# Benchtop UV-Vis spectrophotometer

## Who needs it
Chemistry and biology labs measure how much light a liquid absorbs, to find what is in it and how much. They need a computer-run instrument that several people can share.

## Optical targets
- Range 200 to 1000 nm; bandwidth 2 nm or finer.
- Wavelength set in steps of 0.1 nm or finer, and right within 1 nm.
- Ready without a warm-up; no routine lamp changes.
- Reads with the sample chamber open, in normal room light.
- Some samples bleach, so they should get little light beyond what is measured.

## Samples
- Standard cuvette, 12.5 x 12.5 x 45 mm, 10 mm path, light 20 mm above its underside. In or out by hand with less than 5 N.
- Clear hand opening of at least 110 x 200 mm. Its lid moves with less than 10 N and stays where it is left.
- Also feeds fibre probes with a 3.175 mm ferrule. The user changes between cuvette and fibre without tools or realignment, with less than 10 N.
- A spilled cuvette (4 ml) stays where it can be wiped up with 70% ethanol. A larger spill must not reach optics or electronics.
- The cuvette's holder comes out for washing without tools.

## Body and connections
- At most 530 wide, 630 deep and 220 mm high, without plugs; at most 20 kg.
- USB type B socket; no display needed.
- Works on mains worldwide, from a supply rated 45 W or less.
- Indoor lab, 5 to 40 °C. Safe to IEC 61010-1, with liquids handled on top.

## Business
- 2,000 a year.
- A middle-priced product: cost counts, but not ahead of sound readings.
- We are a mid-sized instrument maker with our own machining, sheet-metal and assembly shops. Regular suppliers cover plastics, rubber, castings, forgings, extrusions, sintered parts, springs, glass, optics, motors and circuit boards.

---

## What the brief really asks
Three demands shape the optics: no warm-up, readings in room light, and little light on the sample. Two shape the body: liquid is handled a few centimetres from optics and electronics, and everything must fit in 220 mm of height and 20 kg. The mechanical loads are small: the instrument's own weight, and hands that push with a few newtons.

## A flash instead of a steady lamp
A deuterium and a tungsten lamp would cover the range, but they need time to settle, and they wear out. A bought xenon flash module covers it alone and is ready at once. Each flash lasts microseconds, so the detector circuit collects charge only around it and subtracts a like reading without a flash. That removes room light.

Flashes differ in strength. A 50:50 splitter therefore sends part of each one to a reference detector, and absorbance comes from the ratio.

## One wavelength at a time
A fixed grating with a detector array would read all wavelengths together, but it sends the lamp's whole spectrum through the sample. I put the monochromator before the sample instead.

The grating has 1200 lines/mm, a spacing of 833 nm. With 0.3 mm slits and 170 mm focal length, the widest slit-limited bandwidth is 0.3 x 833 / 170 = 1.5 nm. At 100 mm focal length it would be 2.5 nm, which fails. A wheel with four filters and one open place removes higher orders.

## Turning the grating finely enough
The beams stand 20 degrees either side of the grating's middle line, so wavelength is 2 x 833 x cos 20° x sin θ = 1566 sin θ nm. A 200-step motor directly on the shaft would move almost 50 nm a step.

I use a sine arm: a pin 90 mm from the shaft rests on the flat of a carriage, which a screw of 1 mm lead moves. Wavelength is then linear in travel, at 1566 / 90 = 17.4 nm/mm, or 0.087 nm a step. A 60 mm arm would give 0.13 nm and fail. The 68 mm stroke runs from just past zero order to about 1125 nm, which covers what silicon detectors can see.

The carriage is brass on a steel rod, 25 mm beside the screw. Its bore is 40 mm long, so the screw's push can't wedge it below a friction of 40 / (2 x 25) = 0.8. The pin presses up to 57 mm from the rod, where the limit is 40 / (2 x 57) = 0.35, still well above greased brass on steel. A spring holds the pin on the flat and takes up the screw's backlash. The home flag is part of the arm itself, so drift in the screw or frame drops out at each start.

## Optics beside the sample, not under it
The optics stand 128 mm high from chassis floor to cover, and the sample chamber takes 141 mm from its floor to its walls' top. Stacked, they need 269 mm. Side by side, a 252 mm optical base and a 130 mm chamber fit a body 477 mm wide and 196 mm high.

## A stiff base on a soft floor
The chassis is one U of 2 mm steel, about 5.5 kg. Its floor alone would sag some 1.6 mm under 50 N midway between feet 467 mm apart. The chamber's walls and the side panels, each about 150 mm tall, are therefore screwed along it as beams.

The optics don't rely on that floor for flatness. They share an aluminium casting with a 6 mm top and 22 mm ribs, on three legs, which can't rock or be twisted. A solid plate of the same 28 mm depth would weigh 7.7 kg, about 5.5 kg more, and break the mass limit. The grating's two 608 bearings sit in one bore in this casting.

The base's four mirrors stand on sprung plates with three screws each, on brackets with slotted feet for focus. Foam and a steel baffle keep the lamp's white light from the reference detector.

## A chamber that can be wiped
The chamber has two folded walls and a flat floor over a closed-cell foam sheet, which presses on all four sides. Quartz windows close the light's path. A drain leads a flood through the chassis. Mains stays outside, in a bought 12 V, 3.2 A supply with a standard inlet.

The cuvette sits in an extruded holder with a 12.85 mm pocket and a leaf spring, and stands 10 mm proud to be gripped. A lifter raises it 13 mm more. Holder and plate lift off two pins after one thumbscrew is undone.

For probes, a mirror and fibre block ride together on a bought linear guide. A 28 mm push brings them into the beam against a stop, and magnets hold both ends. Because mirror and fibre move as one, their alignment to each other is kept.

## Lid, door and skin
A hinged lid would need free height above the instrument; a sliding one doesn't. Runners pass between a track and the lips of the two top covers. Foam pads 1.5 mm thick, squeezed to 0.9 mm under slip tape, give the friction that holds the lid. The front door lifts out, which opens the chamber's front as well.

## Making 2,000 a year
- **Covers, bezel, lid, track and door:** injection-moulded ABS, mostly 3 mm thick, with draft and cored bosses. Thermoformed skins would need separate bosses and lips.
- **Chassis, walls and brackets in sheet:** laser-cut and bent, with no forming tools to pay for. The rear panel is punched, for its dimples.
- **Optical base:** gravity die cast, then faced, bored and tapped in one set-up.
- **Optic brackets, cell holder and fibre block:** sawn from extrusions, so the saw leaves only holes and small cuts to machine.
- **Seals:** cut from foam sheet with steel-rule dies.
- **Bought:** lamp, mirrors, grating, slits, motors, bearings, linear guide, sockets and supply.

## Order of assembly
Nuts, feet, bezel, main board and chamber go into the chassis first. The optical base is built and cabled on the bench, set on its legs, aligned and covered. Sample holder, fibre coupler and door follow. Track, lid, covers and side panels come down as one hood. The trims go on from below, and the same screws hold trims and hood. Rear panel and calibration on holmium oxide finish the job.

## Check against the brief
- **Range:** the drive covers it, to about 1125 nm: met. Signal at both ends is to be tested.
- **Bandwidth:** 1.5 nm from the slits; mirror errors are to be tested.
- **Steps:** 0.087 nm, met. **Accuracy within 1 nm:** to be tested, also from 5 to 40 °C.
- **No warm-up, lamp life, room light:** to be tested.
- **Light on the sample:** the monochromator passes only the selected band; stray light is to be tested.
- **Cuvette:** size and 20 mm beam height met; force estimated at 2 to 3 N, to be tested.
- **Hand opening:** 130 x 236 mm, met. **Lid:** about 5 N estimated, to be tested, as is its hold once the foam has taken a set.
- **Fibre:** 3.22 mm bore, no tools to change over, met. Push (about 6 N estimated) and repeatability are to be tested. Laying the fibre through the rear slot the first time does need a screwdriver: the slot cover's two screws must become thumb screws, unless the buyer, still to be asked, allows the tool.
- **Spills:** to be tested, and so are the chamber's paint and the ABS around it against 70% ethanol.
- **Washing the holder:** one thumbscrew, met.
- **Size:** 477 x 568 x 196 mm over the rear screw heads, met. **Mass:** about 12 kg of sheet steel, 3 of aluminium, 2 of ABS and 1 of other parts make some 18 kg against 20; cables and board components add to that, so it is to be confirmed by weighing.
- **USB and supply:** type B; 12 x 3.2 = 38 W, met. The bought supply's input range, for mains worldwide, is to be confirmed. **IEC 61010-1:** to be tested.
- **Cost:** not costed; parts and tooling must be priced for 2,000 a year before release.

Two weak spots remain. At 1000 nm the turned grating shows only 30 cos 60° = 15 mm to a beam about 21 mm wide, so red light is lost; foam behind it swallows the rest. The signal left there must be worked out from lamp and detector data, and the grating made wider if it is too weak. And the drain's flange stands 0.6 mm above the chamber floor while the doorway's lip stands 1 mm, so a flood on a bench that slopes forward could reach the door first. That stays open until the lip is raised or a second drain added at the door.

design.py (build123d, millimetres) builds the pieces and their assembly, and ends with product, the parts list, where each made piece names the folder of its shop programs. Its other words: bodies: what moves as one, the first standing still; joins: how the copies of a body hold; joints: a tree, each at 0 in the pose drawn; stops: copies that meet at the end of a range; couples: gears, screws, belts and cables; followers: pushed along until they touch; springs: their two ends; cables: drawn only; order: each copy with the way it comes from, and how far; show: about six seconds of the product at work; beside: lies by the product; bends: pressed aside as the other moves; yearly: how many are made in a year; spec: the ratings, loads, sizes and flows of such a product. Part 1 of 3:

FILE: design.py
"""Benchtop UV-Vis spectrophotometer: xenon flash lamp, Czerny-Turner monochromator, split beam."""

from math import asin, atan2, cos, degrees, radians, sin, tan

from build123d import *


# Body
WIDTH, DEPTH, HEIGHT = 477, 567, 196
HALF = WIDTH / 2
BOTTOM, BELT, SKIRT, TOP = 16, 46, 155, 185
SHOULDER, HIP = HALF - 2, HALF - 2.3  # half widths at TOP and at BOTTOM
NOSE_R = 25
NOSE_Z = TOP - NOSE_R
SEAM = DEPTH - (HEIGHT - NOSE_Z)  # where the nose begins
LEAN = 7  # the front leans back toward the bench
WALL, DRAFT, PLAY = 3, 1, 0.3
ROOT_R, COVE_R = WALL / 2, 2  # inside corners of the mouldings: between walls, and under the shoulders
SHUT_OFF = 0.5  # lean of the low steps on which cavity and core shut, 3 to 4 degrees
CREASE_OUT, CREASE_LOW, CREASE_IN, CREASE_DEPTH = -177, -166, -164, 2.5
RIB_YS, RIB_X, RIB_LENGTH = [36 + 39 * k for k in range(4)], -77, 164
SILL_FOOT, SILL, STRIP_TOP, STRIP_R, STRIP_T, STRIP_SUNK = 12.5, 34, 59, 22, 1.5, 3
BUTTON_X, BUTTON_Z, BUTTON_SEAT, BUTTON_TRAVEL = -198, 36, SEAM + 7.5, 2
BOSS_D, PILOT_D, BOSS_Z = 7, 2.8, 172
BEZEL_BOSSES = [(x, z) for x in (-210, 10, 210) for z in (72, 125)]
SIDE_X, SIDE_FLANGE, SIDE_SCREW_X = 233.7, 19.5, 222
MID_Y = SEAM / 2
SIDE_YS = [MID_Y - 195, MID_Y, MID_Y + 195]
STAGGER, DRIVER_HOLE = 15, 8  # the covers' screws stand aside from the floor's, over holes for the driver

# Lid, track and door, about the middle of the channel
WELL_X, CHANNEL, CROWN_R = 112.5, 74, 600
LID_HALF, LID_REAR, LID_NOTCH, LID_TRAVEL = CHANNEL - 0.5, 263, 68, 240
RAIL_Z, DECK_Z, RAIL_IN, GROOVE, TRACK_HALF, TRACK_SCREW = 179, 177.5, 67, 79.3, 96, 89
RUNNER_T, RUNNER_YS = 2, (LID_REAR + 6, SEAM - 8)
PAD_T, TAPE_T = 1.5, 0.1
WELL_REAR, WELL_HALF, WELL_TOP = 288, 65, 174
DOORWAY, DOOR_BACK = 61, SEAM - 2.6  # the door's plate clears the front wall by 0.6 before coating
DOOR_BOSSES = [(u, z) for u in (-45, 45) for z in (72, 100)]
DOOR_PLATE_FOOT, DOOR_FLARE = 38, (5, 12)
PULL_FROM, PULL_TO, PULL_TOP, PULL_R, PULL_T, PULL_GAP = -68, 32, 60, 14, 0.8, 2.5

# Chassis and rear face
THICK, THIN = 2, 1.2
EDGE_BREAK = 0.2  # on the cut edges of the outer panels
CHASSIS_HALF, CHASSIS_Z, CHASSIS_TOP = 230, 19, 160
FLOOR = CHASSIS_Z + THICK
DIMPLE_D, DIMPLE_H = 19, 2
REAR = THIN + DIMPLE_H  # outer face of the chassis' rear wall
PANEL_HALF, PANEL_TOP, PANEL_R, PANEL_EAR, PANEL_TAB, PANEL_TAB_HALF = 232.5, 163, 3, (1.5, 7), 172, CHANNEL - 1.5
REAR_SCREWS = [(-213, 36), (15.5, 36), (192, 36), (-213, 136.5), (36.5, 136.5), (192, 141)]
PORT_WINDOW, PORT_SCREWS, PORT_SCREW_HOLE = (-73.5, 44, 72, 19), [(-125, 38.5), (-22, 38.5)], 10.5
HATCH, SLOT, SLOT_SCREWS = (83.5, 99, 77, 51), (76.5, 101, 55, 20), [(64.5, 80.5), (102, 117.5)]
LABEL = (-72, 83, 103, 56)
FOOT_D, FEET = 30, [(x, y) for x in (-208, 208) for y in (32, SEAM - 32)]
WELL_SCREWS = [(u, y) for u in (-83, 83) for y in (55, 280, 480)]
WELL_TIES = [(u, 140) for u in (-83, 83)]  # the well's walls hold the front wall square, and it holds them apart
WELL_FLOOR, FLOOR_SCREWS = 33, [(u, y) for u in (-48, 48) for y in (25, 300, SEAM - 16)]
DRAIN_U, DRAIN_Y, DRAIN_D = -2.5, 302, 10
CABLE_WAY_Y = 110
CLEAR_M3, CLEAR_M4, CLINCH_HOLE, CLINCH_M3_HOLE, STANDOFF_M3_HOLE, STANDOFF_M4_HOLE = 3.4, 4.5, 5.4, 4.2, 4.2, 7.1
SHEET_PLAY, FOOT_WEB, FOOT_BUSH = 0.6, 5, (6, 4)

# Main board
BOARD_T, BOARD_Z = 1.6, FLOOR + 16
BOARD_TOP = BOARD_Z + BOARD_T
BOARD_OUTLINE = [(-150, 14), (-115, 14), (-115, 7), (-32, 7), (-32, 14), (0, 14), (0, 94), (-150, 94)]
BOARD_HOLES = [(-116, 20), (-31, 20), (-144, 88), (-6, 88), (-75, 88)]
PORT_FACE, PORT_Z = REAR + THICK + 0.2, BOARD_TOP + 6.5
ACCESSORY_X, TRIGGER_X, USB_X, AUX_X, DC_X = -100.5, -87.5, -77, -59.5, -44.5
USB_PEG_Y, AUX_PEG_Y, DC_LEG_Y = PORT_FACE + 10.3, PORT_FACE + 6.2, PORT_FACE + 10.7
HEADERS = {"button": (-143, 70), "drive": (-128, 87), "home": (-113, 87), "lamp": (-101, 87), "filter": (-88, 87), "reference": (-58, 87), "sample": (-28, 87)}

# Optics
BEAM_Y, BEAM_Z = 446, 108
LEG, LEG_D, BASE_T = 30, 25, 6
DECK = FLOOR + LEG + BASE_T
BEAM = BEAM_Z - DECK
BASE_X, BASE_Y, BASE_W, BASE_L, BASE_RIB = -87, 301, 252, 402, 22
LEGS = [(-180, 440), (5, 255), (-150, 135)]
GROMMETS, GROMMET_HOLE = [(-175, 150), (-39, 415), (-162, 363)], 16  # the holes pass the leads' plugs
COVER_SCREWS = [(BASE_X + s * (BASE_W / 2 - 8), BASE_Y + k * (BASE_L / 2 - 30)) for s in (-1, 1) for k in (-1, -0.1, 1)] + [(BASE_X, BASE_Y + s * (BASE_L / 2 - 8)) for s in (-1, 1)]
COVER_IN, COVER_H, COVER_WALL, COVER_DRAFT, SEAL_GAP, PORT_D, WELL_PORT = 17, 90, 2.5, 1.5, 2, 18, 16
COVER_HOLE = 5  # takes up the moulding's shrinkage over its length
FOCAL, HALF_ANGLE, SLIT_Y, SLIT_PITCH = 170, 20, 323, 100
SLIT_W, SLIT_H, SLIT_D = 0.3, 3, 12.7  # with 1200 lines/mm: 1.5 nm bandwidth
EXIT_X = -12
ENTRY_X, MIRROR_Y = EXIT_X - SLIT_PITCH, SLIT_Y - FOCAL * cos(radians(HALF_ANGLE / 2))  # off its axis a mirror focuses short
GRATING = Vector(EXIT_X - SLIT_PITCH / 2, MIRROR_Y + SLIT_PITCH / 2 / tan(radians(HALF_ANGLE)), DECK)
SOURCE_Y, LAMP_ANGLE, LAMP_THROW, SPLITTER_Y = 450, 30, 75, 380
SOURCE_MIRROR, SAMPLE_MIRROR = (16, 98, 91), (40, 187, 93.5)  # diameter, level and upright radius; the first is the aperture stop, and just fills the grating
LENS_D, LENS_R, LENS_T, LENS_POST = 20, 13.75, 6.3, 25
BAFFLE_X, BAFFLE_END, BAFFLE_FOOT, PARTITION_H, FOAM_T, SQUEEZE = -81, 480, 18, 86, 3, 1.2
BAFFLE_SCREWS = [(BAFFLE_X + 11, y) for y in (352, 465)]
SLIT_SCREWS = [(x, SLIT_Y + 12) for x in (-125, -50, 12)]
BRACKET_W, BRACKET_H, BRACKET_FOOT, BRACKET_T, APERTURE = 40, 70, 40, 5, 20
FOOT_HOLES, FOCUS_TRAVEL = [(-12, -27), (12, -27)], 6  # slots along the optic's view
TILT_HOLES = [(-9, 9), (-9, -9), (9, -9)]
PLATE_W, PLATE_T, TILT_GAP, MIRROR_T = 25, 5, 7, 6
DETECTOR_HOLES, DETECTOR_W, DETECTOR_UP, DETECTOR_DOWN, DETECTOR_GAP = [(-15, 0), (15, 0)], 42, 20, 36, 8
SHROUD_T, SHROUD_LAP = 10, 3
WHEEL_D, WHEEL_T, WHEEL_HUB, WHEEL_PITCH, WHEEL_PLACES, WHEEL_GAP = 57, 2, (14, 9), 21, 5, 5
WHEEL_PIN, WHEEL_PIN_AT, WHEEL_STUD = 2, 18, 3  # the pin stands that many degrees past the stud when the open place is in the beam
NEMA11, NEMA17 = 23, 31  # bolt squares

# Sine drive, 17.4 nm a millimetre from zero order to 1125 nm
ARM, ARM_T, ARM_UP, ARM_ANGLE, ARM_ANCHOR, ARM_HUB, PIN_D = 90, 8, 8, 20, 45, 15, 5
GRATING_W, GRATING_H, GRATING_ANGLE, LEDGE = 30, 28, (50, 27, 4), (4, 3)
HOLDER_HOLES, JACKS, JACK_GAP = [(-4, -7.5), (4, -7.5)], [(-11, -4), (11, -4), (0, -13)], 1  # three jack screws set roll and pitch, two screws lock them
STROKE, LEAD, ROD_OFFSET, DRIVE_UP = 34, 1, 25, 30
CARRIAGE_L, CARRIAGE_NOSE, CARRIAGE_H, GUIDE_BOSS, GUIDE_BORE, NUT_L, FLAT_REACH = 26, 14, 16, 14, 6.03, 12, 36  # rod, screw and flat run in low-vapour grease
CARRIAGE = Vector(GRATING.X - ARM - 4, GRATING.Y - ARM * sin(radians(ARM_ANGLE)) - PIN_D / 2, DECK + DRIVE_UP)
FRAME_FROM, FRAME_TO = -STROKE - CARRIAGE_L, STROKE + CARRIAGE_NOSE
GUIDE_ROD_L, LEAD_SCREW_L = FRAME_TO - FRAME_FROM, 98
FRAME_HOLES = [(12, -42), (-12, 22)]
BEARING_D, BEARING_W, BEARING_SPAN, SHAFT_D, SHAFT_FLAT = 22, 7, 24, 8, 3.5  # 608
SEAT_D, PRELOAD_H, SPINDLE_HOLE = BEARING_D + 0.02, 1.5, 16  # the upper outer ring is bonded under its retainers; the lower slides, lifted by a wave spring
RETAINERS = [(0, -14.5), (0, 14.5)]
HOME_HOLES = [(33, -8), (33, 8)]
DECK_ANCHOR = Vector(GRATING.X, 175, DECK + ARM_UP + ARM_T + 6)

# Cell holder. Standard cuvette 12.5 x 12.5 x 45, beam 20 above its floor
CUVETTE, CUVETTE_H, POCKET, Z_HEIGHT = 12.5, 45, 12.85, 20
STAGE_X, STAGE_Y, STAGE_W, STAGE_L, STAGE_T, STAGE_LIFT = 110, 426, 108, 128, 7.8, 4.2  # the base stands on its feet, 0.2 clear of the hold-down standoff
STAGE_TOP = WELL_FLOOR + STAGE_LIFT + STAGE_T
STAGE_FEET, STAGE_SCREW, STAGE_SPARE = [(157, 483), (63, 483), (110, 369)], (110, 417), (110, 384)
POSTS = [(156, 436), (81, 436), (118, 456)]
PLATFORM_X, PLATFORM_W, PLATFORM_L, PLATFORM_T = 115, 98, 35, 6
PLATFORM_Z = STAGE_TOP + LEG
PLATE_TOP = PLATFORM_Z + 2 * PLATFORM_T
CELL_X, THUMB_X, DOWEL_XS, DOWEL_SEAT, DOWEL_HOLE = 131, 89, (151, 71), 3.98, 4.1
SINK_M3, SINK_M4 = 6.9, 9.2
CELL_W, CELL_H, CELL_FLUTE, CELL_PORTS = 24, 36, 1.2, [(-8.8, -8.8), (8.8, 8.8)]
LEAF_T, LEAF_W, LEAF_SCREW, LEAF_ROOM = 0.4, 7, 6, 2.5
LIFTER_T, LIFTER_W, LIFTER_TONGUE, LIFTER_X = 1, 11, 7, -8.35
LIFT, LIFTER_STOP = 13, 31  # the lifter runs in a T-slot, up to a screw at that height

# Fibre coupler, pulled out of the beam
GUIDE_X, GUIDE_Y, GUIDE_L, GUIDE_H, COUPLER_TRAVEL = 62, 402.5, 75, 10, 28  # miniature guide, size 9
RISER_W, RISER_L, RISER_H, RISER_HOLES = 25, 28, 35, [(-7.5, -5), (7.5, 5)]
KEEPER_X, KEEPER_D, KEEPER_OUT, MAGNET_D, MAGNET_T = 70, 6, 1, 4, 3  # parked, a magnet in the riser rests on the platform, over a smaller one
RISER = Vector(GUIDE_X, BEAM_Y - PLATFORM_L / 2 - KEEPER_OUT - RISER_L / 2, STAGE_TOP + GUIDE_H)
KEEPER = Vector(KEEPER_X, RISER.Y + RISER_L / 2, PLATFORM_Z + PLATFORM_T / 2)
COUPLER_Z = RISER.Z + RISER_H
FIBRE_X, FIBRE_Y, FIBRE_SCREWS, FIBRE_D, FERRULE_D = 59, 364, [(12, -6), (12, 7)], 3.22, 3.175  # 1/8 inch fibre ferrule
FOLD_T, ROD_UP, ROD_L, ROD_IN, ROD_SEAT, ROD_THREAD = 3, 10, 87, 12, 5, 8
ANGLE_W, ANGLE_L, ANGLE_HOLE, ANGLE_UP = 12, 20, 13, 7
POT_D, POT_H, POT_SET = 8, 4.5, 2.5  # pushed in, the steel angle rests on a pot magnet, which two nuts set
STOP_X, STOP_Y = 82, RISER.Y - RISER_L / 2 - COUPLER_TRAVEL - POT_H - POT_SET - THICK
GUIDE_HOLES = [(GUIDE_X, GUIDE_Y + s * 30) for s in (-1, 1)]

X, Y, Z = Vector(1, 0, 0), Vector(0, 1, 0), Vector(0, 0, 1)
UP = (Align.CENTER, Align.CENTER, Align.MIN)
DOWN = (Align.CENTER, Align.CENTER, Align.MAX)
NOSE = Axis((0, SEAM, NOSE_Z), -X)
FRONT = Plane(Pos(0, SEAM, NOSE_Z) * Rot(-90 - LEAN, 0, 0) * Pos(0, 0, NOSE_R))  # the leaning face: x across, y down it


def down_to(z):
    """How far down the leaning face the height z lies."""
    return (FRONT.origin.Z - z) / cos(radians(LEAN))


def wall_at(y):
    """A plane across the body at y: x to the right, y up, facing the rear."""
    return Plane.XZ.offset(-y)


def facing(at, way):
    return Plane(origin=at, z_dir=way).location


def station(x, y, heading, back=0):
    """Place of an optic bracket whose optic at (x, y) looks along heading, its upright back behind it."""
    return Pos(x, y, DECK) * Rot(0, 0, heading + 90) * Pos(0, back, 0)


MIRROR_BACK = MIRROR_T + PLATE_T + TILT_GAP
MIRROR_STATIONS = [
    station(ENTRY_X, MIRROR_Y, 90 - HALF_ANGLE / 2, MIRROR_BACK),
    station(EXIT_X, MIRROR_Y, 90 + HALF_ANGLE / 2, MIRROR_BACK),
    station(ENTRY_X, SOURCE_Y, -90 - LAMP_ANGLE / 2, MIRROR_BACK),
    station(EXIT_X, BEAM_Y, -45, MIRROR_BACK),
]
LAMP_STATION = station(ENTRY_X, SOURCE_Y, 90 - LAMP_ANGLE, LAMP_THROW)
SPLITTER_STATION = station(EXIT_X, SPLITTER_Y, -135, 1) * Pos(-1 - BRACKET_T / 2, 0)  # the slanting beam crosses the middle of the aperture
STATIONS = [*MIRROR_STATIONS, LAMP_STATION, SPLITTER_STATION]
ON_BEAM = Pos(0, 0, BEAM) * Rot(90, 0, 0)  # on an upright's face, z along the optic's view
BRACKET_SCREWS = [(place * Pos(*hole)).position for place in STATIONS for hole in FOOT_HOLES]
FOLD = Pos(FIBRE_X, BEAM_Y + COUPLER_TRAVEL, COUPLER_Z) * Rot(0, 0, -45) * Pos(0, FOLD_T + PLATE_T + TILT_GAP, 0)


def holes(points, d, plane=Plane.XY, depth=None):
    """Round holes about a plane: depth into it, or 12 to each side."""
    with Locations(plane), Locations(*points):
        Cylinder(d / 2, depth or 24, align=DOWN if depth else Align.CENTER, mode=Mode.SUBTRACT)


def magnet_seat(plane, d, depth):
    """A drilled seat with room for glue, which ends in the drill's point."""
    holes([(0, 0)], d + 0.1, plane, depth)
    with Locations(plane.offset(-depth)):
        Cone(0, (d + 0.1) / 2, 0.3 * (d + 0.1), align=DOWN, mode=Mode.SUBTRACT)


def windows(rectangles, plane):
    for x, y, w, h in rectangles:
        with Locations(plane * Pos(x, y)):
            Box(w, h, 12, mode=Mode.SUBTRACT)


def block(xs, ys, zs, mode=Mode.ADD):
    with Locations((min(xs), min(ys), min(zs))):
        Box(*(abs(b - a) for a, b in (xs, ys, zs)), align=Align.MIN, mode=mode)


def bosses(points, plane, length):
    """Solid screw bosses that stand on a plane and grow behind it."""
    with Locations(plane), Locations(*points):
        Cone(BOSS_D / 2 + length / 100, BOSS_D / 2, length, align=DOWN)


def pilots(points, plane, length):
    with Locations(plane), Locations(*points):
        Cone(PILOT_D / 2 - length / 110, PILOT_D / 2, length, align=DOWN, mode=Mode.SUBTRACT)


def folded(points, t, plane, length, radius=None):
    """Sheet of thickness t, bent along a centre line in the plane and drawn length along its normal."""
    points = [Vector(p) for p in points]
    legs = [(b - a).normalized() for a, b in zip(points, points[1:])]
    sides = {s: [p + Z.cross(u + v) * (s * t / 2 / (1 + u.dot(v))) for p, u, v in zip(points, legs[:1] + legs, legs + legs[-1:])] for s in (1, -1)}
    with BuildSketch() as section:
        Polygon(*sides[-1], *sides[1][::-1], align=None)
        for s, side in sides.items():
            for corner, u, v in zip(side[1:], legs, legs[1:]):
                fillet(section.vertices().sort_by_distance(corner)[0], (radius or t) + (t if s * u.cross(v).Z < 0 else 0))
    return Solid.extrude(plane * section.face(), plane.z_dir * length)


def brushed(sheet, t):
    """A panel too large to tumble, with the cut edges of its outline and windows broken by a brush before coating."""
    across = lambda edge: abs(edge.length - t) < 0.01
    cut = [face for face in sheet.faces() if any(map(across, face.edges()))]
    return chamfer([edge for face in cut for edge in face.edges() if not across(edge) and not edge.is_closed], EDGE_BREAK)


def turned(*steps):
    """A round body along z from (diameter, from, to) steps; a negative diameter is a bore."""
    with BuildPart() as body:
        for d, a, b in steps:
            with Locations((0, 0, min(a, b))):
                Cylinder(abs(d) / 2, abs(b - a), align=UP, mode=Mode.ADD if d > 0 else Mode.SUBTRACT)
    return body.part


# ---------------------------------------------------------------- mouldings


def crease(inset):
    """Section of the crease that runs along the top and down the front."""
    top = TOP - inset
    return [(CREASE_OUT, top), (CREASE_LOW, top - CREASE_DEPTH), (CREASE_LOW + inset / 2, top - CREASE_DEPTH), (CREASE_IN + inset / 2, top), (CREASE_IN + inset / 2, TOP + 5), (CREASE_OUT, TOP + 5)]


def cover_body(side, inset):
    """Solid under a top cover, on to the channel and past the seam."""
    with BuildPart() as body:
        with BuildSketch(wall_at(1 + inset)) as section:
            Polygon((side * (HALF - inset), SKIRT), (side * (SHOULDER - inset), TOP - inset), (WELL_X, TOP - inset), (WELL_X, SKIRT), align=None)
            fillet(section.vertices().group_by(Axis.Y)[-1].sort_by(Axis.X)[-1 if side > 0 else 0], COVE_R if inset else 3.5)
            if side < 0:
                Polygon(*dict.fromkeys(crease(inset)), align=None, mode=Mode.SUBTRACT)
        extrude(amount=SEAM + 50, dir=Y)
        split(bisect_by=Plane((0, 1.5 + inset, SKIRT), z_dir=Y - Z * tan(radians(3))))
        if inset:
            fillet(body.faces().sort_by(Axis.Y)[0].edges().filter_by(lambda e: e.center().Z > SKIRT + 1 and abs(e.center().X - WELL_X) > 1), ROOT_R)
    return body.part


def rear_notch(side):
    """Where a cover's rear wall clears the rear panel."""
    return [(side * (SIDE_X + PLAY + SHUT_OFF), SKIRT), (side * (SIDE_X + PLAY), PANEL_TOP + PLAY), (WELL_X, PANEL_TOP + PLAY), (WELL_X, SKIRT)]


def cover_bosses(side):
    return [(side * SIDE_SCREW_X, y + side * STAGGER) for y in SIDE_YS] + [(WELL_X + side * TRACK_SCREW, y) for y in SIDE_YS]


def top_cover(side):
    edge, under = WELL_X + side * CHANNEL, Plane.XY.offset(BOSS_Z).reverse()
    with BuildPart() as cover:
        add(cover_body(side, 0))
        add(cover_body(side, WALL), mode=Mode.SUBTRACT)
        with BuildSketch(wall_at(0)):
            Polygon((edge, TOP + 5), (edge - side * 0.5, SKIRT), (WELL_X, SKIRT), (WELL_X, TOP + 5), align=None)
            Polygon(*rear_notch(side), align=None)
        extrude(amount=SEAM + 60, dir=Y, mode=Mode.SUBTRACT)
        split(bisect_by=Plane((0, SEAM - PLAY, SKIRT), z_dir=-Y - Z * tan(radians(0.6))))
        spots = [under.to_local_coords(Vector(x, y, BOSS_Z)) for x, y in cover_bosses(side)]
        bosses(spots, under, TOP - WALL - BOSS_Z + 1)
        pilots(spots, under, TOP - WALL - BOSS_Z)
        if side < 0:
            with BuildSketch(Plane.XY.offset(TOP)):
                with Locations(*[(RIB_X, y) for y in RIB_YS]):
                    RectangleRounded(RIB_LENGTH, 12, 4)
            extrude(amount=0.8, taper=70)
            with BuildSketch(Plane.XY.offset(TOP - 2.9)):  # stiffeners
                with Locations(*[(RIB_X + 6, y) for y in (210, 320, 430)]):
                    Rectangle(RIB_LENGTH, 1.8)
            extrude(amount=-8, taper=DRAFT)
    return cover.part


def make_wide_cover():
    return top_cover(-1)


def make_narrow_cover():
    return top_cover(1)


def over_nose(section, run=160):
    """A section drawn at the seam, led round the nose and down the leaning face."""
    face = wall_at(SEAM) * section
    with BuildPart() as body:
        revolve(face, NOSE, 90 + LEAN)
        extrude(face.rotate(NOSE, 90 + LEAN), run, dir=FRONT.y_dir)
    return body.part


def crown(inset):
    """Section of lid, door and sill."""
    with BuildSketch() as section:
        with Locations((0, HEIGHT - CROWN_R)):
            Circle(CROWN_R - inset)
        with Locations((0, NOSE_Z)):
            Rectangle(2 * CHANNEL + 10, 50, align=(Align.CENTER, Align.MIN), mode=Mode.INTERSECT)
    return section.face()


def drafted(points, radius=0):
    """A prism from the seam toward the front, narrowing by the draft."""
    with BuildPart() as prism:
        with BuildSketch(wall_at(SEAM)) as outline:
            Polygon(*points, align=None)
            if radius:
                fillet(outline.vertices().group_by(Axis.Y)[0], radius)
        extrude(amount=-50, taper=DRAFT)
    return prism.part


def upright(x0, x1, z0, z1):
    return [(x0, z0), (x1, z0), (x1, z1), (x0, z1)]


def strip_outline(grow):
    """The dark strip on the leaning face."""
    x0, x1 = CREASE_LOW - 0.5 - grow, WELL_X - CHANNEL - WALL + grow
    with BuildSketch() as outline:
        Polygon(*upright(x0, x1, down_to(STRIP_TOP) - grow, down_to(SILL) + 0.5 + grow), align=None)
        fillet(outline.vertices().group_by(Axis.Y)[-1].sort_by(Axis.X)[0], STRIP_R + 0.5 + grow)
    return outline.face()


def bezel_body(inset):
    """The bezel as a solid, or the room inside it."""
    half, low = HALF - inset, BOTTOM + inset
    side = [(HIP - inset, low), (half, BELT), (half, SKIRT), (2 * SHOULDER - HALF - inset, 2 * TOP - SKIRT)]
    run = down_to(SILL) - STRIP_R
    groove = Face(Wire.make_polygon(list(dict.fromkeys(crease(inset)))))
    corner = Axis(FRONT.from_local_coords((CREASE_LOW + STRIP_R, run)), -FRONT.z_dir)
    with BuildPart() as sill:
        add(Pos(WELL_X) * over_nose(crown(inset)))
        add(drafted(upright(WELL_X - CHANNEL - 1 + inset, WELL_X + CHANNEL + 1 - inset, SILL_FOOT + inset, SILL - inset), 6 - inset), mode=Mode.INTERSECT)
        if inset:
            fillet(sill.faces().sort_by(Axis.Y)[-1].edges(), ROOT_R)
        with BuildSketch(FRONT.offset(14 - inset)):  # finger scoop under the pull
            Polygon(*upright(WELL_X + PULL_FROM - 12 - inset, WELL_X + PULL_TO + 6 + inset, down_to(SILL) - 20, down_to(SILL) + 16 + inset / 2), align=None)
        extrude(amount=-10, taper=45, mode=Mode.SUBTRACT)
    with BuildPart() as body:
        add(over_nose(Face(Wire.make_polygon(upright(-HALF - 5, HALF + 5, NOSE_Z, TOP - inset)))))
        add(drafted(side + [(-x, z) for x, z in side[::-1]], 8 - inset), mode=Mode.INTERSECT)
        fillet([e for e in body.edges() if e.center().Y > SEAM + 4 and (abs(e.center().X) > SHOULDER - 8 or e.center().Z < low + 1) and abs((e % 0.5).Y) < 0.98], ROOT_R if inset else 2.5)
        with BuildSketch(wall_at(SEAM)):
            Polygon(*upright(WELL_X - CHANNEL - inset, WELL_X + CHANNEL + inset, SILL - inset, HEIGHT), align=None)
        extrude(amount=-50, taper=-DRAFT, mode=Mode.SUBTRACT)
        if inset:
            fillet([e for e in body.edges(Select.LAST) if e.center().Y > SEAM + 4 and e.center().Z > SILL and abs((e % 0.5).X) < 0.5], ROOT_R)
        add(over_nose(groove, run), mode=Mode.SUBTRACT)
        end = (wall_at(SEAM) * groove).rotate(NOSE, 90 + LEAN).translate(FRONT.y_dir * run)
        revolve(end, corner, 90, mode=Mode.SUBTRACT)
        extrude(end.rotate(corner, 90), WELL_X - CHANNEL - CREASE_LOW - STRIP_R, dir=X, mode=Mode.SUBTRACT)
        extrude(FRONT.offset(-STRIP_SUNK - inset) * strip_outline(inset), 12, dir=Y, mode=Mode.SUBTRACT)
        add(sill.part)
        with Locations(facing((BUTTON_X, BUTTON_SEAT - inset, BUTTON_Z), Y)):
            Cone(10.5 + inset / 2, 20.5 + inset / 2, 12, align=UP, mode=Mode.SUBTRACT)
    return body.part


def make_bezel():
    with BuildPart() as posts:
        for x, z in BEZEL_BOSSES:
            bosses([(x, z)], wall_at(SEAM), 30)
        add(bezel_body(WALL / 2), mode=Mode.INTERSECT)
    with BuildPart() as bezel:
        add(bezel_body(0))
        add(bezel_body(WALL), mode=Mode.SUBTRACT)
        add(posts.part)
        for x, z in BEZEL_BOSSES:
            pilots([(x, z)], wall_at(SEAM), FRONT.from_local_coords((0, down_to(z))).Y - SEAM - WALL)
        holes([(BUTTON_X, BUTTON_Z)], 16.2, wall_at(BUTTON_SEAT))
    return bezel.part


def make_front_strip():
    with BuildPart() as strip:
        extrude(strip_outline(-0.4), STRIP_T, dir=Z)
    return strip.part


def door_body(inset):
    with BuildPart() as body:
        add(over_nose(crown(inset)))
        add(drafted(upright(-LID_HALF + inset, LID_HALF - inset, SILL + inset, HEIGHT + 9)), mode=Mode.INTERSECT)
        fillet([e for e in body.edges() if abs(e.center().X) > LID_HALF - 5 and e.center().Y > SEAM + 1 and e.center().Z > SILL + 5], 4 - inset)
    return body.part


def pull_skin(grow):
    """The skin of the door's face that the steel pull covers."""
    with BuildPart() as skin:
        with BuildSketch(FRONT) as outline:
            Polygon(*upright(PULL_FROM - grow, PULL_TO + grow, down_to(PULL_TOP) - grow, down_to(SILL) - PULL_GAP + 20 * grow), align=None)
            fillet(outline.vertices().group_by(Axis.Y)[0].sort_by(Axis.X)[-1], PULL_R + grow)
        extrude(amount=15)
        add(over_nose(crown(-grow)), mode=Mode.INTERSECT)
        add(over_nose(crown(PULL_T)), mode=Mode.SUBTRACT)
    return skin.part


def make_door():
    with BuildPart() as posts:
        bosses(DOOR_BOSSES, wall_at(DOOR_BACK), 40)
        with BuildPart(mode=Mode.INTERSECT):
            add(door_body(WALL / 2))
            block((-CHANNEL, CHANNEL), (DOOR_BACK, SEAM), (SILL, TOP))
    with BuildPart() as door:
        add(door_body(0))
        add(door_body(WALL), mode=Mode.SUBTRACT)
        add(pull_skin(0.2), mode=Mode.SUBTRACT)
        add(posts.part)
        for u, z in DOOR_BOSSES:
            pilots([(u, z)], wall_at(DOOR_BACK), FRONT.from_local_coords((0, down_to(z))).Y + 6 - DOOR_BACK)
    return door.part


def make_door_pull():
    return pull_skin(0)


def make_door_plate():  # light baffle that slides behind the chassis' front wall, led in by its flared foot
    web, (inward, high) = DOOR_BACK - THIN / 2, DOOR_FLARE
    with BuildPart() as plate:
        add(folded([(web, CHASSIS_TOP), (web, DOOR_PLATE_FOOT + high), (web - inward, DOOR_PLATE_FOOT)], THIN, Plane.YZ.offset(1 - WELL_HALF), 2 * WELL_HALF - 2))
        fillet(plate.edges().filter_by(lambda e: abs(e.length - THIN) < 0.01), 3)
        holes(DOOR_BOSSES, 4, wall_at(web))
    return plate.part


def finger_recess(inset):
    floor = Plane.XY.offset(HEIGHT - 7 - inset)
    with BuildPart() as recess:
        with BuildSketch(floor) as outline:
            Polygon(*upright(-55 - inset / 2, -9 + inset / 2, 446 - inset / 2, 503 + inset / 2), align=None)
            fillet(outline.vertices().group_by(Axis.Y)[0].sort_by(Axis.X)[-1], 9 + inset / 2)
        extrude(amount=12)
        draft(recess.faces().sort_by(Axis.Z)[1:-1], floor, -30)
        if not inset:
            fillet(recess.edges().group_by(Axis.Z)[0], ROOT_R)
    return recess.part


def lid_body(inset):
    front = SEAM - PLAY
    with BuildPart() as body:
        with BuildSketch(Plane.XY.offset(RAIL_Z)):
            Polygon(*upright(-LID_HALF + inset, LID_HALF - inset, LID_REAR + inset, front - inset), align=None)
        extrude(amount=20, taper=DRAFT)
        extrude(wall_at(0) * crown(inset), SEAM, dir=Y, mode=Mode.INTERSECT)
        fillet(body.edges().filter_by(lambda e: e.center().Z > TOP + 3).sort_by(Axis.Y)[0], 8 - inset)
        fillet(body.edges().filter_by(Axis.Y).filter_by(lambda e: e.center().Z > TOP), COVE_R if inset else 4)
        if inset:
            fillet(body.faces().sort_by(Axis.Y)[-1].edges().filter_by(lambda e: e.center().Z > RAIL_Z + 1), ROOT_R)
        add(finger_recess(inset), mode=Mode.SUBTRACT)
        if inset:
            fillet(next(face for face in body.faces() if face.inner_wires()).inner_wires()[0].edges(), ROOT_R)
    return body.part


def lid_notches(reach):
    """The two notches of the lid's rear wall, drawn out that far behind it."""
    with BuildPart() as notches:
        with BuildSketch(wall_at(LID_REAR - reach)):
            with Locations((-LID_NOTCH, RAIL_Z), (LID_NOTCH, RAIL_Z)):
                Trapezoid(3, 6, 87, align=(Align.CENTER, Align.MIN))
        extrude(amount=-reach - 2 * WALL)
    return notches.part


def make_lid():
    with BuildPart() as lid:
        add(lid_body(0))
        block((-GROOVE + PLAY, GROOVE - PLAY), RUNNER_YS, (RAIL_Z, RAIL_Z + RUNNER_T))
        fillet(lid.edges().filter_by(Axis.Y).filter_by_position(Axis.Z, RAIL_Z + 1, RAIL_Z + 3).filter_by(lambda e: abs(e.center().X) < CHANNEL), RUNNER_T / 2)
        add(lid_body(WALL), mode=Mode.SUBTRACT)
        add(lid_notches(1), mode=Mode.SUBTRACT)
    return lid.part


def glide(t):
    with BuildPart() as pad:
        with BuildSketch():
            RectangleRounded(4, 12, 1)
        extrude(amount=t)
    return pad.part


def make_glide_pad():  # drawn free; fitted 0.9 thick under its tape, it presses with 6 N
    return glide(PAD_T)


def make_glide_tape():  # faces the pad and takes the rubbing
    return glide(TAPE_T)


def track_section(t):
    """Half the track across: its upper face, and the lower one t under it."""
    lip = TOP - WALL - 0.1
    upper = [(0, DECK_Z), (RAIL_IN - 0.2, DECK_Z), (RAIL_IN, RAIL_Z), (GROOVE, RAIL_Z), (GROOVE + 0.1, lip), (GROOVE + 2.4, lip), (GROOVE + 2.8, BOSS_Z), (TRACK_HALF, BOSS_Z)]
    lower = [(TRACK_HALF, BOSS_Z - t), (GROOVE + 2.6 + SHUT_OFF - t, BOSS_Z - t), (GROOVE + 2.6 - t, RAIL_Z - t), (RAIL_IN + t, RAIL_Z - t), (RAIL_IN + t - 0.2, DECK_Z - t), (0, DECK_Z - t)]
    return upper, lower


def make_track():
    upper, lower = track_section(WALL)
    rear_stop = RUNNER_YS[0] - LID_TRAVEL
    with BuildPart() as track:
        with BuildSketch(wall_at(0)):
            Polygon(*(upper + lower)[::-1], align=None)
        extrude(amount=-(SEAM - THICK - PLAY))
        for ys in ((rear_stop - 2, rear_stop), (RUNNER_YS[1], RUNNER_YS[1] + 2)):  # the lid's stops
            block((CHANNEL + 0.5, GROOVE + 1), ys, (RAIL_Z, TOP - WALL - 0.1))
        with BuildSketch(Plane.XY.offset(TOP)):
            Polygon(*upright(CHANNEL - 1, TRACK_HALF + 5, -5, 7), align=None)
        extrude(amount=-20, taper=DRAFT, mode=Mode.SUBTRACT)
        block((0, WELL_HALF), (WELL_REAR, SEAM), (SKIRT, TOP), Mode.SUBTRACT)
        holes([(TRACK_SCREW, y) for y in SIDE_YS], 4, Plane.XY.offset(BOSS_Z))
        mirror(about=Plane.YZ)
        with BuildSketch(Plane.XY.offset(DECK_Z - WALL)):  # cross beam
            with Locations((0, WELL_REAR - 1.5)):
                Rectangle(2 * WELL_HALF - 2, 2.2)
        extrude(amount=-12, taper=DRAFT)
    return track.part


def make_side_trim():
    """Along y about its middle, on the +x side."""
    length, inner = SEAM - 2, SIDE_X + 0.1
    with BuildPart() as trim:
        with BuildSketch(wall_at(length / 2)):
            Polygon((inner, BOTTOM), (HIP, BOTTOM), (HALF, BELT), (inner + 1.4, BELT + 5.5), (inner + 0.4, BELT + 5.5), (inner, CHASSIS_Z), align=None)
        extrude(amount=length)
        with BuildSketch(Plane.XY.offset(BOTTOM)):  # screw tabs
            with Locations(*[(SIDE_SCREW_X + 2.5, y - MID_Y) for y in SIDE_YS]):
                RectangleRounded(21, 30, 2)
            with Locations(*[(SIDE_SCREW_X, y - MID_Y) for y in SIDE_YS]):
                Circle(CLEAR_M4 / 2, mode=Mode.SUBTRACT)
        extrude(amount=CHASSIS_Z - BOTTOM)
    return trim.part


def make_foot():
    with BuildPart() as foot:
        with BuildSketch(Plane.XZ) as section:
            Polygon((9, 0), (FOOT_D / 2 - 1, 0), (FOOT_D / 2, CHASSIS_Z), (FOOT_BUSH[0] / 2, CHASSIS_Z), (FOOT_BUSH[0] / 2, CHASSIS_Z - FOOT_WEB), (8.5, CHASSIS_Z - FOOT_WEB), align=None)
            fillet(section.vertices().group_by(Axis.Y)[0], 1)
        revolve()
    return foot.part


def make_label():
    with BuildPart() as label:
        with BuildSketch():
            RectangleRounded(*LABEL[2:], 0.5)
        extrude(amount=0.2)
    return label.part


# ---------------------------------------------------------------- sheet metal


def make_chassis():
    rear, front, low = REAR + THICK / 2, SEAM - THICK / 2, CHASSIS_Z + THICK / 2
    floor, back = Plane.XY.offset(FLOOR), wall_at(rear)
    with BuildPart() as chassis:
        add(folded([(rear, CHASSIS_TOP), (rear, low), (front, low), (front, CHASSIS_TOP)], THICK, Plane.YZ.offset(-CHASSIS_HALF), 2 * CHASSIS_HALF))
        block((WELL_X - DOORWAY, WELL_X + DOORWAY), (SEAM - 6, SEAM), (SILL, CHASSIS_TOP), Mode.SUBTRACT)
        fillet(chassis.edges().filter_by(Axis.Y).group_by(Axis.Z)[-1], 3)
        block((BUTTON_X - 14, BUTTON_X + 14), (SEAM - 8, SEAM), (0, BUTTON_Z + 14), Mode.SUBTRACT)
        holes(BEZEL_BOSSES, 4, wall_at(front))
        holes([(WELL_X + u, z) for u, z in WELL_TIES], CLINCH_HOLE, wall_at(front))
        holes(REAR_SCREWS, CLINCH_HOLE, back)
        holes(PORT_SCREWS + SLOT_SCREWS, CLEAR_M4, back)
        holes([(ACCESSORY_X, PORT_Z)], 14, back)  # passes the 13 mm body of a mini-DIN plug
        holes([(TRIGGER_X, PORT_Z + 2)], 4.5, back)
        windows([SLOT, (USB_X, PORT_Z, 13, 13), (AUX_X, PORT_Z, 13, 13), (DC_X, PORT_Z, 11, 13)], back)
        holes(FEET + [(WELL_X + u, y) for u, y in WELL_SCREWS], CLINCH_HOLE, floor)
        holes([(WELL_X + u, y) for u, y in FLOOR_SCREWS], STANDOFF_M4_HOLE, floor)
        holes(LEGS + [(s * SIDE_SCREW_X, y) for s in (-1, 1) for y in SIDE_YS], CLEAR_M4, floor)
        holes([(WELL_X + DRAIN_U, DRAIN_Y)], DRAIN_D + 2, floor)
    return chassis.part


def make_rear_panel():
    side, ear = PANEL_HALF - PANEL_EAR[0], PANEL_TOP - PANEL_EAR[1]
    with BuildPart() as panel:
        with BuildSketch(wall_at(THIN)) as outline:
            half = [(side, BOTTOM), (side, ear), (PANEL_HALF, ear), (PANEL_HALF, PANEL_TOP)]
            Polygon(*half, *[(-x, z) for x, z in half[::-1]], align=None)
            fillet(outline.vertices().group_by(Axis.Y)[-1], PANEL_R)
        extrude(amount=THIN)
        add(folded([(THIN / 2, PANEL_TOP), (THIN / 2, PANEL_TAB - THIN / 2), (10, PANEL_TAB - THIN / 2)], THIN, Plane.YZ.offset(WELL_X - PANEL_TAB_HALF), 2 * PANEL_TAB_HALF))
        for y, mode in ((THIN, Mode.ADD), (0, Mode.SUBTRACT)):
            with Locations(*[facing((x, y, z), Y) for x, z in REAR_SCREWS]):
                Cone(DIMPLE_D / 2 + DIMPLE_H, DIMPLE_D / 2, DIMPLE_H, align=UP, mode=mode)
        holes(REAR_SCREWS, CLEAR_M4, wall_at(0))
        holes(PORT_SCREWS, PORT_SCREW_HOLE, wall_at(0))
        windows([PORT_WINDOW, HATCH], wall_at(0))
    return panel.part


def make_side_panel():
    """Along y about its middle, on the +x side."""
    web, tip, low, high = SIDE_X - THIN / 2, SIDE_X - SIDE_FLANGE, FLOOR + THIN / 2, BOSS_Z - THIN / 2
    spots, staggered = ([(SIDE_SCREW_X, y - MID_Y + shift) for y in SIDE_YS] for shift in (0, STAGGER))
    with BuildPart() as panel:
        add(folded([(tip, low), (web, low), (web, high), (tip, high)], THIN, wall_at(MID_Y - 12), SEAM - 24))
        block((SIDE_X - THIN, SIDE_X), (0.5 - MID_Y, MID_Y - 0.5), (FLOOR + 5, PANEL_TOP - 7.5))
        holes(spots, CLINCH_HOLE, Plane.XY.offset(FLOOR))
        holes(staggered, DRIVER_HOLE, Plane.XY.offset(FLOOR))
        holes(staggered, 4, Plane.XY.offset(BOSS_Z))
    return panel.part


def well_wall(side):
    web, low, high, end = side * (WELL_HALF + THIN / 2), FLOOR + THIN / 2, WELL_TOP - THIN / 2, SEAM - THICK - THIN / 2
    across, tip = Plane.YZ.offset(web), side * (WELL_HALF + 24)
    with BuildPart() as wall:
        add(folded([(tip, low), (web, low), (web, high), (side * (WELL_HALF + 8), high)], THIN, wall_at(SEAM - 6), SEAM - 18))
        add(folded([(web, REAR + THICK + SHEET_PLAY), (web, end), (tip, end)], THIN, Plane.XY.offset(FLOOR + 6), WELL_TOP - FLOOR - 12))
        block((side * 60, side * 95), (CABLE_WAY_Y - 6, CABLE_WAY_Y + 6), (0, WELL_FLOOR - THICK - FOAM_T), Mode.SUBTRACT)
        holes([spot for spot in WELL_SCREWS if spot[0] * side > 0], CLEAR_M4, Plane.XY.offset(FLOOR))
        holes([WELL_TIES[side > 0]], CLEAR_M4, wall_at(end))
        holes([(BEAM_Y, BEAM_Z)], WELL_PORT, across)
        if side > 0:
            holes([(BEAM_Y + u, BEAM_Z) for u, _ in DETECTOR_HOLES], STANDOFF_M3_HOLE, across)
    return wall.part


def make_inner_wall():
    return well_wall(-1)


def make_outer_wall():
    return well_wall(1)


def make_well_floor():
    with BuildPart() as floor:
        with BuildSketch():
            with Locations((0, MID_Y + 1.5)):
                RectangleRounded(2 * (WELL_HALF - SHEET_PLAY), SEAM - 9, 2)
        extrude(amount=-THICK)
        holes(FLOOR_SCREWS, CLEAR_M4)
        for (x, y), d in zip(STAGE_FEET, (4.3, 4.8, 4.8)):  # the first locates, the others give room
            holes([(x - WELL_X, y)], d)
        holes([(STAGE_SCREW[0] - WELL_X, STAGE_SCREW[1])], STANDOFF_M4_HOLE)
        holes([(DRAIN_U, DRAIN_Y)], DRAIN_D + 0.3)
    return floor.part


def make_floor_seal():  # closed-cell; it shuts the floor's holes and presses on all four walls, so that a spill stays on the floor or leaves by the drain
    with BuildPart() as seal:
        block((-WELL_HALF - 1, WELL_HALF + 1), (REAR + THICK - 1, SEAM - THICK + 1), (0, FOAM_T))
        holes(FLOOR_SCREWS, STANDOFF_M4_HOLE - 0.3)
        holes([(DRAIN_U, DRAIN_Y)], DRAIN_D - 0.4)
    return seal.part


def make_slot_cover():  # with its screws out it hangs on the rear wall's edge, and slides aside
    web, top = REAR + THICK + THIN / 2, CHASSIS_TOP + THIN
    with BuildPart() as cover:
        add(folded([(web, HATCH[1] - 26), (web, top), (web - 3 * THIN, top), (web - 3 * THIN, top - 10)], THIN, Plane.YZ.offset(WELL_X - WELL_HALF + 0.5), 63, THIN / 2))
        fillet(cover.edges().filter_by(Axis.Y).group_by(Axis.Z)[0], 3)
        holes(SLOT_SCREWS, CLINCH_HOLE, wall_at(web))
    return cover.part


def make_board_tray():
    web, low = REAR + THICK + THIN / 2, FLOOR + THIN / 2
    with BuildPart() as tray:
        add(folded([(web, BOARD_Z - 4), (web, low), (96, low)], THIN, Plane.YZ.offset(-152), 154, THICK))
        for x, z in PORT_SCREWS:
            block((x - 7, x + 7), (web - THIN / 2, web + THIN / 2), (BOARD_Z - 5, z + 7))
        holes(PORT_SCREWS, CLINCH_HOLE, wall_at(web))
        holes(BOARD_HOLES, STANDOFF_M3_HOLE, Plane.XY.offset(FLOOR))
    return tray.part


def make_main_board():
    with BuildPart() as board:
        with BuildSketch() as outline:
            Polygon(*BOARD_OUTLINE, align=None)
            fillet(outline.vertices(), 1)
        extrude(amount=BOARD_T)
        holes(BOARD_HOLES, 3.2)
        holes([(x + s * 6, y) for x, y in ((USB_X, USB_PEG_Y), (AUX_X, AUX_PEG_Y)) for s in (-1, 1)], 2.3)
        windows([(DC_X, DC_LEG_Y - 3, 3, 1), (DC_X, DC_LEG_Y + 3, 3, 1), (DC_X + 4.7, DC_LEG_Y, 1, 3)], Plane.XY)
    return board.part


def make_detector_board():
    with BuildPart() as board:
        with BuildSketch() as outline:
            Polygon(*upright(-DETECTOR_W / 2, DETECTOR_W / 2, -DETECTOR_DOWN, DETECTOR_UP), align=None)
            fillet(outline.vertices(), 1)
        extrude(amount=BOARD_T)
        holes(DETECTOR_HOLES, 3.2)
    return board.part


def make_detector_shroud():
    half, low, high = DETECTOR_W / 2 - SHROUD_LAP, SHROUD_LAP - DETECTOR_DOWN, DETECTOR_UP - SHROUD_LAP
    side = [(7, low - SHROUD_T), (half + SHROUD_T, low - SHROUD_T), (half + SHROUD_T, high + SHROUD_T)]
    inside = [(7, low), (half, low), (half, high)]
    with BuildPart() as shroud:
        with BuildSketch():
            Polygon(*side, *[(-x, y) for x, y in side[::-1] + inside], *inside[::-1], align=None)
        extrude(amount=SHROUD_T)
    return shroud.part


# ---------------------------------------------------------------- optics


def shifted(points, by):
    return [(by.X + x, by.Y + y) for x, y in points]


def square(side):
    return [(a * side / 2, b * side / 2) for a in (-1, 1) for b in (-1, 1)]


BASE_M4 = [(p.X, p.Y) for p in BRACKET_SCREWS] + SLIT_SCREWS + BAFFLE_SCREWS + COVER_SCREWS + shifted(FRAME_HOLES, CARRIAGE) + shifted(RETAINERS, GRATING)
BASE_M3 = shifted(HOME_HOLES, GRATING) + [(DECK_ANCHOR.X, DECK_ANCHOR.Y)]
TAP_DEPTH, BOSS_FOOT, RIB_OFFSET = 10, BASE_T + BASE_RIB, 8


def base_casting(stock):
    """The optical base about its top face, with stock to face off."""
    with BuildPart() as casting:
        with BuildSketch(Plane.XY.offset(stock)):
            with Locations((BASE_X, BASE_Y)):
                RectangleRounded(BASE_W + stock / 10, BASE_L + stock / 10, 8 + stock / 20)
        extrude(amount=-stock - BASE_T - BASE_RIB, taper=degrees(atan2(1, 20)))
        with BuildSketch(Plane.XY.offset(-BASE_T)) as bays:
            with Locations((BASE_X, BASE_Y)):
                Rectangle(BASE_W - 12, BASE_L - 12)
            with Locations(GRATING):
                Rectangle(2 * BASE_W, 5, mode=Mode.SUBTRACT)
                Circle(20, mode=Mode.SUBTRACT)
            with Locations((GRATING.X + RIB_OFFSET, BASE_Y)):
                Rectangle(5, BASE_L, mode=Mode.SUBTRACT)
            fillet(bays.vertices(), 4)
        extrude(amount=-BASE_RIB - 1, taper=-2, mode=Mode.SUBTRACT)
        fillet(casting.edges().filter_by_position(Axis.Z, -BASE_T - 0.1, -BASE_T + 0.1), 2)
    return casting.part


def make_optical_base():
    with BuildPart() as base:
        add(base_casting(0))
        holes(BASE_M4, 4, depth=TAP_DEPTH)
        holes(BASE_M3, 3)
        holes(LEGS, CLEAR_M4)
        holes(GROMMETS, GROMMET_HOLE)
        holes([(GRATING.X, GRATING.Y)], SEAT_D, depth=BEARING_SPAN + PRELOAD_H)
        holes([(GRATING.X, GRATING.Y)], SPINDLE_HOLE, depth=BOSS_FOOT)
    return base.part


def make_leg():
    """Wide, to spread the optics' weight over the floor."""
    return turned((LEG_D, 0, LEG), (-4, 0, TAP_DEPTH), (-4, LEG - TAP_DEPTH, LEG))


def optics_cover_body(inset):
    with BuildPart() as body:
        with BuildSketch(Plane.XY.offset(SEAL_GAP)):
            with Locations((BASE_X, BASE_Y)):
                grow = COVER_WALL - inset
                RectangleRounded(BASE_W - 2 * (COVER_IN - grow), BASE_L - 2 * (COVER_IN - grow), 6 + grow)
        extrude(amount=COVER_H - inset, taper=COVER_DRAFT)
        fillet(body.edges().group_by(Axis.Z)[-1], 4 - inset)
    return body.part


BEAM_PORT = Pos(BASE_X + BASE_W / 2 - COVER_IN + COVER_WALL - (BEAM - SEAL_GAP) * tan(radians(COVER_DRAFT)), BEAM_Y, BEAM) * Rot(0, 90 - COVER_DRAFT, 0)

def make_optics_cover(port=True):
    with BuildPart() as cover:
        add(optics_cover_body(0))
        with BuildSketch(Plane.XY.offset(SEAL_GAP)):
            with Locations((BASE_X, BASE_Y)):
                RectangleRounded(BASE_W, BASE_L, 8)
        extrude(amount=COVER_WALL)
        fillet(cover.faces().filter_by(Plane.XY).sort_by(Axis.Z)[1].inner_wires()[0].edges(), COVER_WALL / 2)
        add(optics_cover_body(COVER_WALL), mode=Mode.SUBTRACT)
        with Locations(*COVER_SCREWS):  # pads that limit the gasket's squeeze
            Cylinder(4, SEAL_GAP, align=UP)
        holes(COVER_SCREWS, COVER_HOLE)
        if port:
            holes([(0, 0)], PORT_D, Plane(BEAM_PORT))
    return cover.part


def make_optics_gasket():
    with BuildPart() as gasket:
        with BuildSketch():
            with Locations((BASE_X, BASE_Y)):
                RectangleRounded(BASE_W - 25, BASE_L - 25, 10)
                RectangleRounded(BASE_W - 2 * COVER_IN - 1, BASE_L - 2 * COVER_IN - 1, 5, mode=Mode.SUBTRACT)
        extrude(amount=3)
    return gasket.part


def angle_section(high, foot, t):
    with BuildSketch() as section:
        Polygon((t, 0), (t, high), (0, high), (0, t), (t - foot, t), (t - foot, 0), align=None)
    return section.face()


def angle_bar(width, *sizes):
    """Sawn angle: the upright's face is y = 0 and the foot points to -y."""
    with BuildPart() as bar:
        extrude(Plane.YZ * angle_section(*sizes), width / 2, both=True)
    return bar.part


def make_optic_bracket():
    face = Plane(ON_BEAM)
    with BuildPart() as bracket:
        add(angle_bar(BRACKET_W, BRACKET_H, BRACKET_FOOT, BRACKET_T))
        with BuildSketch():
            with Locations(*FOOT_HOLES):
                SlotCenterToCenter(FOCUS_TRAVEL, CLEAR_M4, rotation=90)
        extrude(amount=BRACKET_T, mode=Mode.SUBTRACT)
        holes([(0, 0)], APERTURE, face)
        holes(TILT_HOLES, CLEAR_M3, face)
    return bracket.part


def make_mirror_plate():
    with BuildPart() as plate:
        Box(PLATE_W, PLATE_W, PLATE_T, align=UP)
        holes(TILT_HOLES, 3)
    return plate.part


def make_tilt_spring():
    return turned((5.5, 0, TILT_GAP), (-4.3, 0, TILT_GAP))


def make_slit_wall():
    web, face = SLIT_Y - THICK / 2, wall_at(SLIT_Y)
    wheel = Vector(EXIT_X, BEAM - WHEEL_PITCH)
    with BuildPart() as wall:
        add(folded([(web, PARTITION_H), (web, THICK / 2), (SLIT_Y + 18, THICK / 2)], THICK, Plane.YZ.offset(BASE_X - 105), 210))
        holes([(ENTRY_X, BEAM), (EXIT_X, BEAM)], SLIT_D + 0.2, face)
        holes([wheel - X * WHEEL_PITCH], WHEEL_STUD, face)
        holes([wheel], 22.4, face)
        holes(shifted(square(NEMA11), wheel), 2.9, face)
        holes(SLIT_SCREWS, CLEAR_M4)
    return wall.part


def to_cover(size):
    """Foot and top of a foam edge that the optics cover squeezes, from the middle of the base across size."""
    foot, top = size / 2 - COVER_IN + SQUEEZE, SEAL_GAP + COVER_H - COVER_WALL + SQUEEZE
    return [(foot, 0), (foot - top * tan(radians(COVER_DRAFT)), top)]


def make_slit_seal():
    """Shuts the gap round the slit wall against white light; its tongue swallows what passes the grating."""
    half, left = [(98, 78), (98, 0), *to_cover(BASE_W)], GRATING.X - BASE_X - GRATING_W / 2
    with BuildPart() as seal:
        with BuildSketch() as outline:
            Polygon(*half, *[(-x, z) for x, z in half[::-1]], align=None)
            fillet(outline.vertices().group_by(Axis.Y)[-1], 2.5)
            Polygon(*upright(left, left + GRATING_W, BEAM - 20, 80), align=None)
        extrude(amount=FOAM_T)
    return seal.part


def make_light_baffle():
    """Parts the lamp from the exit beam, and carries the reference detector."""
    web = BAFFLE_X + THIN / 2
    with BuildPart() as baffle:
        add(folded([(web, PARTITION_H), (web, THIN / 2), (BAFFLE_X + BAFFLE_FOOT, THIN / 2)], THIN, wall_at(BAFFLE_END), BAFFLE_END - SLIT_Y - 21))
        block((BAFFLE_X, BAFFLE_X + THIN), (SLIT_Y + 2.5, BAFFLE_END), (6, PARTITION_H))
        holes(BAFFLE_SCREWS, CLEAR_M4)
        holes([(SPLITTER_Y + u, BEAM) for u, _ in DETECTOR_HOLES], STANDOFF_M3_HOLE, Plane.YZ.offset(web))
    return baffle.part


def make_baffle_liner():
    """Seals the baffle to the base, the slit wall and the cover."""
    foot, top = [(BASE_Y + y, z) for y, z in to_cover(BASE_L)]
    rear, flange = SLIT_Y - 0.8, SLIT_Y + 18
    with BuildPart() as liner:
        with BuildSketch() as outline:
            Polygon((rear, 3.5), (SLIT_Y + 1.5, 1.2), (flange, 1.2), (flange, 0), foot, top, (rear, top[1]), align=None)
            fillet(outline.vertices().group_by(Axis.Y)[-1].sort_by(Axis.X)[-1], 2.5)
        extrude(amount=FOAM_T)
    return liner.part


def make_lens_plate():
    with BuildPart() as plate:
        with BuildSketch():
            RectangleRounded(DETECTOR_W, LENS_D + 6, 3)
        extrude(amount=THICK)
        holes([(0, 0)], LENS_D - 3)
        holes(DETECTOR_HOLES, CLEAR_M3)
    return plate.part


WHEEL_SEATS = [Rot(0, 0, 360 * k / WHEEL_PLACES) * Pos(0, WHEEL_PITCH) for k in range(WHEEL_PLACES)]
WHEEL_SCREW_UP = 5.5
WHEEL_PIN_SEAT = Rot(0, 0, WHEEL_PIN_AT) * Pos(-WHEEL_PITCH, 0, WHEEL_T)
WHEEL_HOME = 2 * degrees(asin((WHEEL_PIN + WHEEL_STUD) / 4 / WHEEL_PITCH)) - WHEEL_PIN_AT
WHEEL_END = 360 - 2 * WHEEL_PIN_AT - WHEEL_HOME


def make_filter_wheel():
    with BuildPart() as wheel:
        add(turned((WHEEL_D, 0, WHEEL_T), (WHEEL_HUB[0], 0, WHEEL_HUB[1]), (-5, 0, WHEEL_HUB[1])))
        holes([seat.position for seat in WHEEL_SEATS], 10)
        holes([WHEEL_PIN_SEAT.position], WHEEL_PIN - 0.02)
        holes([(0, 0)], 3, Plane((0, WHEEL_HUB[0] / 2, WHEEL_SCREW_UP), z_dir=Y), WHEEL_HUB[0] / 2)
    return wheel.part


def make_window():
    return turned((22, 0, 1))


SHAFT_COLLAR, SHAFT_THREAD, SPACER_BORE = 12, 10.5, 8.1
JOURNALS = [(SHAFT_D + 0.005, -BEARING_W, 0), (SHAFT_D - 0.01, 0.5 - BEARING_SPAN, -BEARING_W)]  # k5 in the upper bearing, g5 in the lower


def make_grating_shaft():
    seat = JOURNALS[1][1]  # the journal ends short, so that the nut clamps both inner rings and their spacer against the collar
    with BuildPart() as shaft:
        add(turned((SHAFT_D - 0.02, ARM_UP, ARM_UP + ARM_T - 0.5), (SHAFT_COLLAR, 0, ARM_UP), *JOURNALS, (4.6, seat - 1.6, seat), (6, seat - SHAFT_THREAD, seat - 1.6)))
        block((-5, 5), (SHAFT_FLAT, 5), (ARM_UP + 1, ARM_UP + ARM_T), Mode.SUBTRACT)
    return shaft.part
